Subject: Link bracelet for our everyday range

Hello,

We sell jewellery through our own shops. Customers keep asking for a heavy-looking yellow gold link bracelet that they can afford and wear every day. Please design one for us: a row of pebble-like links, some rough and some polished, that reads as one unbroken band. Whatever joins the links should not show from outside, and the gaps between them should stay within 0.5 mm on the wrist.

On its normal fit it should measure between 160 and 200 mm round the inside, and let out by at least 15 mm more. It has to follow the side of a narrow wrist, a curve of about 20 mm radius, and lie flat in its box. To slip under a cuff, the links should be no more than 11 mm wide and 3 mm thick. The whole bracelet should weigh less than 20 g.

The wearer puts it on alone, with one hand, and should need no more than 5 N at the fingertip. A pull of 10 N must leave no lasting change. A snag of 25 N must not part it. It will be worn through hand washing and summer heat, so it must not hold soap or water against the skin, and the gold colour should last two years. It must contain no lead and meet the EU limit on nickel release.

We expect to sell 600 a year and aim to pay about 220 euros each, finished.

The maker is a medium-sized jewellery works. It has benches, rolling and wire drawing, presses, engraving, small milling machines, casting, lasers, torches, enamelling and plating, and the usual trade suppliers for metal, chain, stones and findings.

Kind regards,
Purchasing

## Design

**What the wrist and the snag ask for**

The hard demands pull against each other: a thick-looking row under 20 g, hidden joints that still follow a 20 mm curve, and 25 N through parts about a millimetre wide. I size for a 30 N tug, in two cases:

- Pulled straight, every joint carries 30 N.
- Snagged away from the wrist, the row forms a square corner. Each leg carries 15 / sin 45° = 21 N, and the joint at the tip is bent against its stop.

**1. Gold colour at 220 euros**

Solid 18 carat gold loses first. The bracelet comes to 17 g in bronze, so the same sizes in gold would be 17 × 15.4 / 8.8 = 30 g, and that metal alone costs several times the price. Plated silver would weigh about 20 g, which is the limit. I choose phosphor bronze. It casts well, draws to hard wire and can be ordered without lead or nickel. It gets 3 µm of gold for daily wear.

**2. Large and small links in turn**

Nine large links alternate with eight small ones. From pin to pin the small ones are 8.2 mm long, and the seven large ones between the ends 11.4 mm. On a 20 mm curve each joint must bend about 26°. A row of large links only would need 30° and open wider gaps. The large ones carry the rough texture and the small ones are polished.

Round the inside, the normal fit is 145 mm between the outer pins, 24 for the end links and 19 for eyes, clasp and rings, less 8 because the skin lies 1.3 mm inside the pins. That makes 180 mm.

**3. Hollow shells with an open web behind**

The links are 2.5 mm deep. A solid large link would weigh 91 mm² × 2.5 × 8.8 g/cm³ = 2.0 g and a small one about 1.05 g, or 26 g for the row. So the links are hollow.

- An open back would put a 0.5 mm rim against the skin.
- A closed plate would trap water.
- A pierced grille of 0.3 mm sheet spreads the pressure, is meant to drain, and covers the joints from behind once the row curls.

The shell's face is 1 mm thick under the texture, so that it fills in casting. The walls are 0.55 mm at the rim (0.45 on small links) and slope at 30° to more than 1.1 mm at the face.

**4. A hinge inside the seam**

Rings between the links would let each one twist and slide, so the seams would not line up. An elastic cord would age in sweat. I use a pinned hinge in the seam: a tongue on the large link turns between two cheeks on the small one.

- All knuckles are 1.5 mm across and 1.1 mm wide, with 0.1 mm of play at each side.
- Each turns in an arched pocket of 0.9 mm radius under the neighbour's face. The lip above the pocket is 0.3 mm thick at its thinnest.
- The pin is 0.7 mm hard wire in 0.75 mm holes, so that the hinge turns freely. It enters from the lower edge and ends blind in the upper cheek, so only one end needs closing.

Straight pull: the tongue's eye has 1.1 × (1.5 − 0.75) = 0.825 mm², so 30 N gives 36 MPa.

Snag: 21.2 N × 9.8 mm × sin 29° = 101 N·mm on the stop. Over a 1.35 mm lever that is 75 N, plus the 21 N pull: 96 N on the pin and 116 MPa in the eye. The pin itself sees at least 48 × 0.375 / 0.0337 = 530 MPa in bending, so it may take a set. I expect the casting to yield at about 150 MPa.

**5. Where the row stops bending**

Above the pin the link ends are square, so the faces butt when the row lies flat. Below it they are mitred by 16° each, so the backs meet at 32°. Without the mitre the backs would already touch when straight, and the row could not curl.

The pin lies 1.2 mm below the face, so on the 20 mm curve a seam opens 2 × 1.2 × sin 13° = 0.54 mm, and the pin's play makes it 0.59 mm. Meeting 0.5 mm would need the pin about 0.2 mm higher, and the lip would thin to about 0.1 mm. I keep the lip, so the seven large links must instead shrink from 11.4 to 9 mm between pins, with their outlines and grilles drawn afresh to suit, and the pin's play in its holes from 0.05 to 0.02 mm. The 20 mm curve then needs 26 × 17.2 / 19.6 = 22.8° and opens a seam by 2 × 1.2 × sin 11.4° + 0.02 = 0.49 mm, which is so close that it must be measured on a sample row; the inside length falls to about 163 mm. The same row must show whether hinges with so little play still turn freely: at 0.05 mm the seam would open 0.52 mm. The end links keep their length, so where the curve reaches the joints beside them, these still bend 26° and open 2 × 1.2 × sin 13° + 0.02 = 0.56 mm, a miss that the shorter links don't cure. So the end links' pins must also move in by 1.2 mm, which brings these seams to 0.49 mm too. That costs another 2.4 mm of length, so the normal fit must move one ring out.

**6. One hand, several lengths**

A box clasp gives one length only. A toggle needs slack to pass its bar, and can work out again the same way. I buy a stock 10 mm lobster clasp with a 2 to 4 N gate; at 600 a year it isn't worth making. It hooks any ring of a short chain.

The rings are all 0.6 mm wire: twelve of 3 mm and three of 3.5 mm outside. The clasp's 1 mm hook and two neighbouring wires need a bore of about 1.65 mm; the small ring has 1.8. Beyond the normal ring there are nine small rings and a large one: 9 × 1.8 + 2.3 = 18.5 mm.

**7. Anchoring the ends**

Each end shell has a small lug with a groove behind it. A 3 mm ring lies round the lug, and the grille closes the groove from below. The groove is 0.75 mm high for the 0.6 mm wire, because the ring is threaded in after the grille is on. Two laser welds carry the pull: 15 N each, or 53 MPa if a weld is as large as the wire's section of 0.28 mm². The lug only keeps the ring captive.

**Making the pieces**

- **Shells:** lost-wax castings. About 10,000 a year pay for wax dies, but not for progressive press tools, and casting forms the knuckles and pockets in one piece. The open back and sloping walls let the core draw; the die parts at the pins. Large shells take their texture from the die. Small shells are fed through the face, which is then lapped flat. Pin holes are drilled.
- **Grilles:** laser-cut from one sheet thickness, with bars no narrower than the sheet is thick.
- **Pins:** sawn from hard-drawn wire to one length.
- **Rings:** coiled, cut, and closed by laser.
- **Clasp:** bought, in gold-plated stainless steel.

**Putting the row together**

1. Clean, drill and tumble the shells.
2. Silver-solder a grille on each.
3. Pin the links from the middle outward. Laser-weld each pin flush in the lower cheek; solder would run into the joint.
4. Thread the two end rings round their lugs and laser-weld them, so that the wire stays hard.
5. Link on the clasp and chain rings, and close each by laser. No torch comes near the clasp's spring.
6. Polish with the rough faces masked, and finish the gold after the welding.
7. Weigh, pull-test, and work every joint and the gate.

**Check against the brief**

- Joints hidden: **partly missed**. The faces cover them when the row is flat, but on the wrist the knuckles can be glimpsed down an open seam, and each pin's welded end lies toward the lower edge. I know no cheap way to cover both, so I ask the buyer whether these gilded parts may be glimpsed there.
- Gaps of 0.5 mm: **missed** at the tightest bends, with 0.59 mm on the 20 mm curve and 0.71 mm at the stop.
- Inside length: met, about 180 mm, or 162 mm with all large links shortened and the fit one ring out.
- Letting out: met, 18.5 mm, or 16.7 mm from that next ring. The 0.7 mm wire asked for below would cut this to 8 × 1.6 + 2.1 = 14.9 mm, a miss, so the small rings must then grow to at least 3.2 mm outside, which gives 16.5 mm.
- 20 mm curve: met; 26° needed, 32° available.
- Lying flat: met as drawn, since the square ends butt at 0°; cast ends must be dressed to match.
- Width and thickness: met, 9.7 and 2.5 mm.
- Mass: met, 17 g.
- Fingertip force: 2 to 4 N as ordered; to be tested. Closing it with one hand isn't shown: wearers must try a sample, and if they can't, the clasp must change.
- 10 N without lasting change: **missed** if a ring's weld lies where the ring bends most. There a large ring sees 0.318 × 10 × 1.45 / 0.0212 = 218 MPa and a small one 180 MPa, which suits hard wire but not the softened weld. The rings need 0.7 mm wire: a large one then sees 0.318 × 10 × 1.4 / 0.0337 = 132 MPa, under the 150 I expect of cast metal, but a 10 N pull across a ring's weld must confirm that, and the hook's room in the small rings and the end grooves must be worked out afresh. The model below lacks this wire, the shorter links and the closer pin holes, and can't be released until it has all three.
- 25 N snag: to be tested. I expect nothing to part, but a large ring may take a slight set from about 22 N, and so may the hinge pin at a snagged corner.
- Drainage, two years of colour, and nickel release: to be tested. The stainless clasp is the piece to watch for nickel.
- No lead: not shown; bronze, solder and clasp need suppliers' certificates.
- Price: not costed; quotes must settle it before release. Bronze, one ring wire, wax dies and a stock clasp serve it.

Two more weak spots remain. A hand that levers the row past a stop will kink it; the force must be worked out, and the buyer asked if a warning will do. The thin rims and pocket lips need care in casting, and trial castings must show that they fill.

design.py (build123d, millimetres) builds the pieces and their assembly, and ends with product, the parts list, where each made piece names the folder of its shop programs. Its other words: bodies: what moves as one, the first standing still; joins: how the copies of a body hold; joints: a tree, each at 0 in the pose drawn; stops: copies that meet at the end of a range; order: each copy with the way it comes from, and how far; show: about six seconds of the product at work; yearly: how many are made in a year; spec: the ratings, loads, sizes and flows of such a product.

FILE: design.py
"""Pebble-link bracelet: hollow links on hidden hinges, a lobster clasp and an extender."""
from functools import cache
from math import copysign, cos, radians, sin, tan
from random import Random

from build123d import *


METAL = "phosphor bronze"

# Links: x along the row, y up, z out of the face, the pins at z = 0. Outlines are corners (x, y, radius).
LARGE = [(-3.7, 4.7, 4), (-6.9, 0.2, 2), (-4.7, -3.8, 5.5), (-1.3, -5.5, 4.5), (4.5, -3.4, 8), (7.2, 0, 2), (3.9, 4.2, 4)]
END = [(-3.8, 4.9, 3.5), (-6.2, 1.4, 4), (-6, -1.8, 4), (-2.8, -5, 4), (5.7, -2.9, 3), (6.6, 1.1, 3.5), (3.9, 4, 4)]
SMALL = [(1.5, 4.3, 3.4), (-3.3, 2.5, 5), (-5.6, 0.2, 2), (-3.3, -2.7, 2.8), (3.1, -3.5, 2.5), (5.4, 0.4, 3)]
LARGE_L, SMALL_L = 11.4, 8.2  # from pin to pin
DEPTH, FACE, EDGE_R = 2.5, 1.2, 0.1  # a link's depth, and its face's height above the pins
RIM, SMALL_RIM = 0.55, 0.45
FACE_T = 1
WALL_DRAFT = 30  # the wall thickens from the rim to the face
BARK_SLANT, BARK_PITCH, BARK_MARGIN = -19, 0.38, 0.3
CUT_L, CUT_W, CUT_DEPTH = 2.4, 0.28, 0.05

# Hinges: the pin lies in the seam, and the knuckles turn in pockets between the faces and the grilles' frames
MOST_BEND = 32
KNUCKLE_D, KNUCKLE_PLAY, SIDE_PLAY = 1.5, 0.15, 0.1
TONGUE_W, CHEEK_W = 1.1, 1.1  # a large link's tongue turns between two cheeks of the small link
NECK = TONGUE_W + 2 * (SIDE_PLAY + CHEEK_W)
PIN_D, PIN_HOLE, PIN_L = 0.7, 0.75, 2.9  # hard-drawn; it goes in from below, and ends blind in the upper cheek
PIN_END = PIN_L - NECK / 2

# Grilles: a closed frame on the shell's rim, a loop, spokes (x, y, angle), and a window or a hub in the middle
GRILLE_T = 0.3
SKIN = FACE - DEPTH  # the side of a grille that is worn
BACK = SKIN + GRILLE_T  # of a shell
ROOM_H = FACE - CUT_DEPTH - FACE_T - BACK
MITRE = -SKIN * tan(radians(MOST_BEND / 2))  # how far a frame stands back from the pin
BAR, SMALL_BAR, CELL_R, FRAME_R = 0.4, 0.3, 0.1, 1.9
LARGE_LOOP = [(-2.5, 3, 2), (-3.8, 0.9, 2), (-3.7, -1.4, 2), (-1.4, -3.7, 2.5), (3.4, -2, 2), (3.9, 0.9, 2), (2.6, 2.7, 2)]
LARGE_WINDOW = [(-1.2, 2.3), (-1.2, -2.7), (1.2, -2.2), (1.2, 2.1)]
LARGE_SPOKES = [(-1.4, 2.4, 113), (-1.3, 0.7, 171), (-1.3, -0.3, 195), (-1.4, -3, 245), (1.4, -2.5, 290), (1.3, -0.4, 347), (1.3, 0.7, 7), (1.4, 2.2, 70)]
END_LOOP = [(-2.7, 3.1, 2), (-4.2, 1, 2.5), (-4, -1.3, 2.5), (-2.1, -3.1, 2), (3.9, -1.6, 1.3), (4.2, 1.1, 1.5), (2.6, 2.4, 2)]
END_WINDOW = [(-1.3, 0.8), (-1.3, -0.6), (1.4, -0.1), (1.4, 0.3)]
END_SPOKES = [(-0.6, 0.8, 117), (-1.3, 0.9, 173), (-1.3, -0.7, 191), (-0.6, -0.6, 241), (0.3, -0.4, 295), (1.4, -0.3, 344), (1.4, 0.5, 12), (0.4, 0.6, 61)]
SMALL_LOOP = [(1.4, 2.6, 1.5), (-2.3, 1, 1.1), (-2.3, -1.4, 0.9), (2, -2.1, 1.1), (2.6, 0.6, 2)]
HUB_AT, HUB_D, HUB_HOLE = (0.4, 0), 1.2, 0.5
SMALL_SPOKES = [(*HUB_AT, angle) for angle in (26, 72, 120, 167, 203, 254, 301, 345)]

# Rings, by their outside diameter
LARGE_RING, SMALL_RING = 3.5, 3
WIRE, RING_PLAY = 0.6, 0.02  # hard-drawn
LUG_L, LUG_W, LUG_H = 0.4, 1, 1.5  # an end eye lies round this lug
GROOVE_W, GROOVE_H, EYE_SUNK = 0.7, 0.75, 0.45  # in the end wall; the eye is threaded through it under the grille
GROOVE_R = (SMALL_RING - WIRE - GROOVE_W) / 2  # its inner side

# Lobster clasp, a stock 10 mm finding. Its hook, 0.9 x 1, goes into any ring of the extender beside both neighbours.
# Origin in the middle of the hook, x toward its nose, y toward the trigger.
# Rows from tail to tip: a point on the back, a point on the belly, thickness, fullness.
CLASP_NAME = "lobster clasp 10 x 5.5 with open eye, gold-plated stainless steel, sprung gate 2 to 4 N"
CLASP_ROWS = [
    ((-5.4, 0.4), (-5.4, -0.4), 0.9, 2), ((-4.9, 0.75), (-4.9, -0.65), 1.5, 2.3), ((-4.2, 1.2), (-4.15, -1.1), 2.1, 2.6),
    ((-3.5, 1.6), (-3.25, -1.7), 2.5, 2.8), ((-3, 1.9), (-2.45, -2.05), 2.6, 3), ((-2.6, 2.1), (-1.9, -1.65), 2.6, 3),
    ((-2.2, 2.3), (-1.55, -0.7), 2.55, 3), ((-1.7, 2.5), (-1.25, 0.35), 2.4, 2.8), ((-1, 2.7), (-0.7, 1), 2, 2.5),
    ((0.1, 2.8), (0.1, 1.35), 1.5, 2.2), ((1.4, 2.4), (0.9, 1.2), 1.2, 2), ((2.35, 1.4), (1.5, 0.7), 1.05, 2),
    ((2.7, 0), (1.8, -0.05), 1, 2), ((2.35, -1.35), (1.55, -1), 0.95, 2), ((1.45, -2.35), (0.95, -1.7), 0.9, 2),
    ((0.45, -2.75), (0.3, -2), 0.9, 2), ((-0.75, -2.65), (-0.15, -2.05), 0.85, 2),
]
CLASP_EYE, TAIL_EYE_X = 2.4, -6.2
HOOK_X = max(belly[0] for _, belly, _, _ in CLASP_ROWS)  # where a ring pulls
PIVOT_AT, GATE_HUB, GATE_T, GATE_PLAY, GATE_SWING = (-2.8, -0.1), 2.4, 0.9, 0.05, 55
# About the pivot: the blade that shuts the hook, and the trigger, which stops on the ends of its slot
BLADE = [(-0.7, -0.9, 0.3), (0.6, -2.1, 2), (2, -2.55, 0.05), (2.6, -1.95, 0.05), (1.3, -1.4, 0.8), (0.9, 0, 0.3)]
SLOT = [(-0.9, -0.6), (-0.9, -2.6), (1.6, -2.6), (2.6, 0.7), (0, 0.7)]  # for the blade
TRIGGER_L, TRIGGER_W, TRIGGER_ANGLE = 3.35, 1, 65

MIDDLE_AT, MIDDLE_TURN = (-2.4, -26.2), -4
BENDS = [18, 17, 25, 28, 26, 18, 16, 13, 12, 14, 20, 20, 24, 26, 23, 22]
CLASP_POSE, CLASP_SLACK, CLASP_SWING = (10, 4, 39), 0.2, -12
CATCH_CHAIN = [(SMALL_RING, 154, -20, 27), (LARGE_RING, 179, -3, -58), (LARGE_RING, 171, 5, 34)]
EXTENDER = [(SMALL_RING, 85, -22, 117), (SMALL_RING, 111, -31, 31), (SMALL_RING, 84, -27, 122), (SMALL_RING, 64, 7, 27),
            *[(SMALL_RING, 59, -4, roll) for roll in (117, 27, 117, 27, 117)], (LARGE_RING, 59, -4, 31)]

BOTH_ENDS, MIDDLE = (-1, 1), len(BENDS) // 2
TONGUE, CHEEKS = [(0, TONGUE_W)], [(side * (NECK - CHEEK_W) / 2, CHEEK_W) for side in BOTH_ENDS]
FOOT, FROM_END = (Align.CENTER, Align.CENTER, Align.MIN), (Align.MIN, Align.CENTER)


def rounded(corners, inset=0):
    """An outline through rounded corners, and inset."""
    with BuildSketch() as outline:
        with BuildLine():
            FilletPolyline([c[:2] for c in corners], radius=[c[2] for c in corners], close=True)
        make_face()
        if inset:
            offset(amount=-inset)
    return outline.sketch


def large_outline(hinges):
    """Hinges are the ends of a link that have one, -1 and 1; an end link has only one."""
    return rounded(LARGE if hinges == BOTH_ENDS else END)


def trimmed(outline, length, hinges, inset):
    """An outline that is cut off square at its hinges, and inset."""
    with BuildSketch() as plan:
        add(outline)
        offset(amount=-inset)
        with Locations([(side * (length - inset), 0) for side in hinges]):
            Rectangle(length, 2 * length, mode=Mode.SUBTRACT)
    return plan.sketch


def bark(field):
    """Graver cuts of uneven length, in slanting rows across a field of the face."""
    chance, cuts = Random(1), []
    rows = round(LARGE_L / 2 / BARK_PITCH)
    for row in range(-rows, rows):
        line = Rot(0, 0, BARK_SLANT) * Edge.make_line((-LARGE_L, row * BARK_PITCH), (LARGE_L, row * BARK_PITCH))
        for span in field.intersect(line) or []:
            count = max(round(span.length / CUT_L + chance.uniform(-0.7, 0.7)), 1)
            ends = [0, *((k + chance.uniform(-0.3, 0.3)) / count for k in range(1, count)), 1]
            for a, b in zip(ends, ends[1:]):
                half = span.length * (b - a) / 2 - CUT_DEPTH
                belly = half * chance.uniform(-0.4, 0.4)
                cut = ConvexPolyhedron([(-half, 0, 0), (belly, -CUT_W / 2, 0), (half, 0, 0), (belly, CUT_W / 2, 0), (belly, 0, -CUT_DEPTH)])
                cuts.append(Location(span @ ((a + b) / 2) + (0, 0, FACE), (0, 0, BARK_SLANT + chance.uniform(-3, 3))) * cut)
    return cuts


def eye_place(side):
    """The middle of the eye at the free end of an end link."""
    tip = large_outline((-side,)).face().intersect(Edge.make_line((0, 0), (side * LARGE_L, 0))).edge().length
    return Pos(side * (tip + SMALL_RING / 2 - EYE_SUNK), 0, BACK + WIRE / 2)


@cache
def make_ring(outside):
    with BuildPart() as ring:
        Torus((outside - WIRE) / 2, WIRE / 2)
    return ring.part


def hinge_planes(length, hinges, y=0):
    """Across each pin: x out of the link's end, y toward its face."""
    return [Plane((side * length / 2, y, 0), (side, 0, 0), (0, -side, 0)) for side in hinges]


def pebble(outline, length, hinges, knuckles):
    """The outside of a shell: its ends are square before the pin and mitred behind it, and carry knuckles (y, width)."""
    with BuildPart() as solid:
        extrude(Pos(0, 0, BACK) * outline, FACE - BACK, dir=(0, 0, 1))
        fillet(solid.edges().group_by(Axis.Z)[-1], EDGE_R)
        with BuildSketch(*hinge_planes(length, hinges)):
            Polygon((0, DEPTH), (0, 0), (-MITRE, SKIN), (DEPTH, SKIN), (DEPTH, DEPTH), align=None)
        extrude(amount=length, both=True, mode=Mode.SUBTRACT)
        for y, width in knuckles:
            with Locations(hinge_planes(length, hinges, y)):
                Cylinder(KNUCKLE_D / 2, width)
    return solid.part


def hollow(outline, length, hinges, rim, knuckles):
    """The inside of a shell: a room with sloping walls, and an arched pocket for each knuckle of a neighbour."""
    arch = KNUCKLE_D / 2 + KNUCKLE_PLAY
    with BuildPart() as room:
        with BuildSketch(Plane.XY.offset(BACK)):
            add(outline)
            offset(amount=-rim)
        extrude(amount=ROOM_H)
        draft(room.faces().filter_by(Plane.XY, reverse=True), Plane.XY.offset(BACK), WALL_DRAFT)
        with Locations([(side * length, 0) for side in hinges]):
            Box(length + 2 * (MITRE + RIM), 2 * length, length, mode=Mode.SUBTRACT)
        for y, width in knuckles:
            with BuildSketch(*hinge_planes(length, hinges, y)):
                Circle(arch)
                with Locations((0, BACK)):
                    Rectangle(DEPTH, ROOM_H, align=(Align.CENTER, Align.MIN))
            extrude(amount=width / 2 + SIDE_PLAY, both=True)
    return room.part


def pin_holes(length, hinges):
    with BuildPart() as holes, Locations([(side * length / 2, PIN_END) for side in hinges]):
        Cylinder(PIN_HOLE / 2, length, rotation=(90, 0, 0), align=FOOT)
    return holes.part


def make_large_pebble(hinges):
    """A bark face, a tongue at each hinge, and a lug at a free end."""
    free = -sum(hinges)
    with BuildPart() as solid:
        add(pebble(large_outline(hinges), LARGE_L, hinges, TONGUE))
        add(bark(trimmed(large_outline(hinges), LARGE_L, hinges, BARK_MARGIN).face()), mode=Mode.SUBTRACT)
        if free:
            with BuildSketch(Plane.XY.offset(BACK)), Locations((eye_place(free).position.X - free * GROOVE_R, 0)):
                RectangleRounded(2 * LUG_L, LUG_W, LUG_L / 2)
            extrude(amount=LUG_H)
    return solid.part


def make_large_hollow(hinges):
    """The rim of a free end is notched for the eye."""
    free = -sum(hinges)
    with BuildPart() as room:
        add(hollow(large_outline(hinges), LARGE_L, hinges, RIM, CHEEKS))
        if free:
            with BuildSketch(Plane(eye_place(free)).offset(-WIRE / 2)):
                Circle(GROOVE_R + GROOVE_W)
                with Locations((-free * SMALL_RING / 2, 0)):
                    Rectangle(2 * RIM, SMALL_RING - 2 * WIRE)
                Circle(GROOVE_R, mode=Mode.SUBTRACT)
            extrude(amount=GROOVE_H)
    return room.part


def make_large_shell(hinges=BOTH_ENDS):
    with BuildPart() as shell:
        add(make_large_pebble(hinges))
        add([make_large_hollow(hinges), pin_holes(LARGE_L, hinges)], mode=Mode.SUBTRACT)
    return shell.part


def make_clasp_end_shell():
    return make_large_shell((1,))


def make_chain_end_shell():
    return make_large_shell((-1,))


def make_small_pebble():
    return pebble(rounded(SMALL), SMALL_L, BOTH_ENDS, CHEEKS)


def make_small_hollow():
    return hollow(rounded(SMALL), SMALL_L, BOTH_ENDS, SMALL_RIM, TONGUE)


def make_small_shell():
    with BuildPart() as shell:
        add(make_small_pebble())
        add([make_small_hollow(), pin_holes(SMALL_L, BOTH_ENDS)], mode=Mode.SUBTRACT)
    return shell.part


def web(loop, spokes, bar):
    """The bars within a grille's frame."""
    with BuildSketch() as bars:
        add(rounded(loop) - rounded(loop, bar))
        with Locations([Location((x, y), angle) for x, y, angle in spokes]):
            Rectangle(LARGE_L, bar, align=FROM_END)
    return bars.sketch


def grille(outline, length, hinges, rim, bars, middle):
    """A frame that runs all round, the cells that the bars leave in it, and an opening in the middle."""
    core = trimmed(outline, length - 2 * MITRE, hinges, FRAME_R)
    with BuildSketch() as cells:
        offset(core, FRAME_R - rim)
        add(bars, mode=Mode.SUBTRACT)
        offset(amount=-CELL_R)
        offset(amount=CELL_R)
    with BuildPart() as plate:
        with BuildSketch():
            offset(core, FRAME_R)
            add([cells.sketch, middle], mode=Mode.SUBTRACT)
        extrude(amount=GRILLE_T)
    return plate.part


def make_large_grille(hinges=BOTH_ENDS):
    loop, spokes, window = (LARGE_LOOP, LARGE_SPOKES, LARGE_WINDOW) if hinges == BOTH_ENDS else (END_LOOP, END_SPOKES, END_WINDOW)
    with BuildSketch() as bars:
        Polygon(*window, align=None)
        offset(amount=BAR)
        add(rounded(loop), mode=Mode.INTERSECT)
        add(web(loop, spokes, BAR))
    centred = Pos(-sum(hinges) * MITRE, 0)
    return grille(large_outline(hinges), LARGE_L, hinges, RIM, centred * bars.sketch, centred * rounded([(x, y, CELL_R) for x, y in window]))


def make_clasp_end_grille():
    return make_large_grille((1,))


def make_chain_end_grille():
    return make_large_grille((-1,))


def make_small_grille():
    bars = web(SMALL_LOOP, SMALL_SPOKES, SMALL_BAR) + Pos(HUB_AT) * Circle(HUB_D / 2)
    return grille(rounded(SMALL), SMALL_L, BOTH_ENDS, SMALL_RIM, bars, Pos(HUB_AT) * Circle(HUB_HOLE / 2))


def make_pin():
    with BuildPart() as pin:
        Cylinder(PIN_D / 2, PIN_L, align=FOOT)
    return pin.part


def clasp_section(back, belly, thick, full):
    """An oval from back to belly; fullness 2 is an ellipse, 3 a cushion."""
    middle, half = (Vector(back) + belly) / 2, (Vector(back) - belly) / 2
    swell = lambda v: copysign(abs(round(v, 9)) ** (2 / full), v)
    points = [middle + half * swell(cos(a)) + (0, 0, thick / 2 * swell(sin(a))) for a in map(radians, range(0, 360, 30))]
    return Face(Wire([Edge.make_spline(points, periodic=True, parameters=list(range(len(points) + 1)))]))


def trigger_plan(swing=0):
    """The trigger about the pivot, drawn back by an angle."""
    with BuildSketch() as plan, Locations(Rot(0, 0, TRIGGER_ANGLE + swing)):
        SlotCenterPoint((TRIGGER_L / 2, 0), (TRIGGER_L, 0), TRIGGER_W)
    return plan.sketch


def make_clasp_body():
    with BuildPart() as body:
        loft([clasp_section(*row) for row in CLASP_ROWS])
        add(Pos(TAIL_EYE_X, 0) * make_ring(CLASP_EYE))
        with BuildSketch(Plane(origin=PIVOT_AT)):  # the slot, in which blade and trigger swing round the pivot
            Polygon(*SLOT, align=None)
            Circle(GATE_HUB / 2 + GATE_PLAY)
            add([trigger_plan(), trigger_plan(GATE_SWING)])
            Polygon((0, 0), *(Vector(2 * TRIGGER_L, 0).rotate(Axis.Z, TRIGGER_ANGLE + swing) for swing in (0, GATE_SWING)), align=None)
            Circle(PIN_D / 2, mode=Mode.SUBTRACT)
        extrude(amount=GATE_T / 2 + GATE_PLAY, both=True, mode=Mode.SUBTRACT)
    return body.part


def make_gate():
    with BuildPart() as gate:
        with BuildSketch():
            Circle(GATE_HUB / 2)
            add([rounded(BLADE), trigger_plan()])
        extrude(amount=GATE_T / 2, both=True)
        Hole(PIN_HOLE / 2)
    return gate.part


def to_pin(k):
    """From the middle of a link to its pin."""
    return Pos((SMALL_L if k % 2 else LARGE_L) / 2, 0)


def link_places():
    """Each link's place, hinge by hinge from the middle one."""
    steps = [to_pin(k) * Rot(0, bend, 0) * to_pin(k + 1) for k, bend in enumerate(BENDS)]
    row = [Pos(*MIDDLE_AT, -rounded(LARGE).bounding_box().min.Y) * Rot(0, 0, MIDDLE_TURN) * Rot(90, 0, 0)]
    for step in steps[MIDDLE:]:
        row.append(row[-1] * step)
    for step in reversed(steps[:MIDDLE]):
        row.insert(0, row[0] * step.inverse())
    return row


def linked(holder_size, holder, size, heading, rise, roll, slack=0):
    """The size and place of a ring that hangs in another."""
    turn = Rot(0, 0, heading) * Rot(0, -rise, 0) * Rot(roll, 0, 0)
    way, normal = turn.x_axis.direction, holder.z_axis.direction
    touch = holder.position + (way - normal * way.dot(normal)).normalized() * (holder_size / 2 - WIRE - RING_PLAY - slack)
    return size, Pos(touch) * turn * Pos(size / 2 - WIRE - RING_PLAY, 0)


LINKS = link_places()
PINS = [LINKS[k] * to_pin(k) * Pos(0, -NECK / 2) * Rot(-90, 0, 0) for k in range(len(BENDS))]
END_EYE = LINKS[0] * eye_place(-1)
_, TAIL_EYE = linked(SMALL_RING, END_EYE, CLASP_EYE, *CLASP_POSE, CLASP_SLACK)
CLASP = TAIL_EYE * Rot(0, 0, CLASP_SWING) * Pos(-TAIL_EYE_X, 0)
PIVOT = CLASP * Pos(PIVOT_AT)
CHAIN = [(SMALL_RING, LINKS[-1] * eye_place(1))]
for ring_pose in CATCH_CHAIN + EXTENDER:
    CHAIN.append(linked(*CHAIN[-1], *ring_pose))

if __name__ == "__main__":
    large, small, large_grille, small_grille = make_large_shell(), make_small_shell(), make_large_grille(), make_small_grille()
    pin, seat = make_pin(), Pos(0, 0, SKIN)
    assembly = Compound(children=[
        LINKS[0] * make_clasp_end_shell(),  # Clasp end shell-1
        LINKS[0] * seat * make_clasp_end_grille(),  # Clasp end grille-1
        LINKS[-1] * make_chain_end_shell(),  # Chain end shell-1
        LINKS[-1] * seat * make_chain_end_grille(),  # Chain end grille-1
        *[link * large for link in LINKS[2:-1:2]],  # Large shell
        *[link * seat * large_grille for link in LINKS[2:-1:2]],  # Large grille
        *[link * small for link in LINKS[1::2]],  # Small shell
        *[link * seat * small_grille for link in LINKS[1::2]],  # Small grille
        *[place * pin for place in PINS],  # Hinge pin
        END_EYE * make_ring(SMALL_RING),  # Small ring-1
        *[place * make_ring(size) for size, place in CHAIN if size == SMALL_RING],  # Small ring
        *[place * make_ring(size) for size, place in CHAIN if size == LARGE_RING],  # Large ring
        CLASP * make_clasp_body(),  # Clasp body-1
        PIVOT * make_gate(),  # Gate-1
    ])


def point(place, *at):
    return list((place * Pos(*at)).position)


def way(place, *along):
    return list((place * Pos(*along)).position - place.position)


def link_copies(k):
    kind = {0: "Clasp end", len(BENDS): "Chain end"}.get(k, "Small" if k % 2 else "Large")
    number = 1 if "end" in kind else (k + 1) // 2
    return [f"{kind} shell-{number}", f"{kind} grille-{number}"]


def chain_copy(k):
    count = sum(size == CHAIN[k][0] for size, _ in CHAIN[:k + 1])
    return f"Large ring-{count}" if CHAIN[k][0] == LARGE_RING else f"Small ring-{count + 1}"


def link_group(k):
    """A shell, and its grille soldered on the rim."""
    shell, back = link_copies(k)
    return {"group": f"link {k}", "steps": [{"put": [shell]}, {"put": [back], "from": way(LINKS[k], 0, 0, -1), "travel": DEPTH}]}


EYES = {0: "Small ring-1", len(BENDS): chain_copy(0)}
bodies = {f"link {k}": link_copies(k) for k in (MIDDLE, *range(len(LINKS)))}
joins = [[*link_copies(k), "solder"] for k in range(len(LINKS))]  # all solder is hard silver solder, by torch
for k, eye in EYES.items():
    bodies[f"link {k}"].append(eye)
    joins.append([eye, link_copies(k)[0], "weld"])  # by laser, after the solder, so that its wire stays hard
joints, stops, order = [], [], [link_group(MIDDLE), {"put": [f"@link {MIDDLE}"]}]

# The row is pinned from the middle outward. A laser welds each pin's end, flush in the lower cheek: solder would run into the joint
for k in (*range(MIDDLE, len(BENDS)), *reversed(range(MIDDLE))):
    old, new = (k, k + 1) if k >= MIDDLE else (k + 1, k)
    cheeks, pin_copy, ends = k + 1 - k % 2, f"Hinge pin-{k + 1}", [-BENDS[k], MOST_BEND - BENDS[k]]
    bodies[f"link {cheeks}"].append(pin_copy)
    joins.append([pin_copy, link_copies(cheeks)[0], "weld"])
    joints.append({"name": f"hinge {k}", "type": "hinge", "on": f"link {old}", "moves": f"link {new}", "limp": True,
                   "at": point(PINS[k], 0, 0, NECK / 2), "axis": [0, 0, new - old], "range": ends})
    stops += [{"joint": f"hinge {k}", "at": end, "between": pair} for end, *pair in zip(ends, link_copies(old), link_copies(new))]
    order += [link_group(new), {"put": [f"@link {new}"], "from": way(LINKS[new], new - old, 0, 0), "travel": DEPTH},
              {"put": [pin_copy], "from": [0, 0, -1], "travel": LARGE_L}]

HOOKED = len(CATCH_CHAIN)

for k, (size, place) in enumerate(CHAIN[1:], 1):
    joint = {"type": "ball", "at": point(place, WIRE - size / 2, 0), "axis": way(place, 1, 0, 0)}
    if k == HOOKED:
        joint = {"type": "hinge", "at": point(CHAIN[k - 1][1], 0, 0), "axis": way(CHAIN[k - 1][1], 0, 0, 1)}
    bodies[f"ring {k}"] = [chain_copy(k)]
    joints.append({"name": f"ring {k}", "on": f"ring {k - 1}" if k > 1 else f"link {len(BENDS)}", "moves": f"ring {k}", "slack": True, **joint})

# The clasp goes on after the last solder, so that its spring keeps its temper. That spring is inside it
bodies |= {"clasp": ["Clasp body-1"], "gate": ["Gate-1"]}
joints += [{"name": "clasp", "type": "hinge", "on": "link 0", "moves": "clasp", "slack": True, "at": point(TAIL_EYE, 0, 0), "axis": way(CLASP, 0, 0, 1)},
           {"name": "gate", "type": "hinge", "on": "clasp", "moves": "gate", "at": point(PIVOT, 0, 0), "axis": way(CLASP, 0, 0, 1),
            "range": [0, GATE_SWING], "holds_by": ["Gate-1", "Clasp body-1"]}]
stops += [{"joint": "gate", "at": end, "between": ["Gate-1", "Clasp body-1"]} for end in (0, GATE_SWING)]
order += [{"put": list(EYES.values()), "in_place": "opened"}, {"put": ["Clasp body-1", "Gate-1"], "in_place": "opened"},
          *({"put": [chain_copy(k)], "in_place": "opened"} for k in range(1, len(CHAIN)))]


def held(left, right, clasp, ring, seconds=0.3):
    move = {f"hinge {k}": left if k < MIDDLE else right for k in range(len(BENDS))} | {"clasp": clasp, f"ring {HOOKED}": ring}
    return {"move": move | {f"ring {HOOKED + k}.turn": ring / 3 for k in (1, 2, 3)}, "seconds": seconds}


UNHOOK = [(0, 0, 0, 0), (0.1, 0.09, 19, -15), (0.31, 0.33, 32, -8), (0.2, 0.33, 40, -6)]
SPREAD = -8
PULL, THUMB = 30, 15  # newtons: a tug on the closed bracelet, and the thumb on the trigger
# N mm on the stop of the hinge at the tip, where a tug draws the worn row out to a square corner
FOLD = PULL / 2 / sin(radians(45)) * (LARGE_L + SMALL_L) / 2 * sin(radians(45 - MOST_BEND / 2))

product = {
    "name": "Gold pebble-link bracelet",
    "yearly": 600,
    "pieces": {
        **{name: {"folder": name.lower().replace(" ", "_"), "material": METAL, "finish": "gold"} for name in (
            "Large shell", "Clasp end shell", "Chain end shell", "Small shell", "Large grille", "Clasp end grille", "Chain end grille",
            "Small grille", "Hinge pin", "Large ring", "Small ring")},
        **{name: {"bought": CLASP_NAME, "material": "stainless steel 316", "finish": "gold"} for name in ("Clasp body", "Gate")},
    },
    "bodies": bodies,
    "joins": joins,
    "joints": joints,
    "stops": stops,
    "order": order,
    "show": [{"move": {"gate": GATE_SWING}, "seconds": 0.6}, *(held(*pose) for pose in UNHOOK[1:]),
             held(SPREAD, SPREAD, 0, 0, 1.4), held(*UNHOOK[-1], 1.4),
             *(held(*pose) for pose in reversed(UNHOOK[:-1])), {"move": {"gate": 0}, "seconds": 0.6}],
    "spec": {"grams": 17, "loads": [{"joint": "gate", "newtons": THUMB}, {"joint": f"hinge {MIDDLE}", "newton_metres": FOLD / 1000},
                                    {"on": "Clasp body-1", "newtons": PULL, "way": way(CLASP, 1, 0, 0), "at": point(CLASP, HOOK_X, 0)},
                                    {"on": chain_copy(HOOKED), "newtons": PULL, "way": way(CHAIN[HOOKED][1], 1, 0, 0),
                                     "at": point(CHAIN[HOOKED][1], LARGE_RING / 2 - WIRE, 0)}]},
}
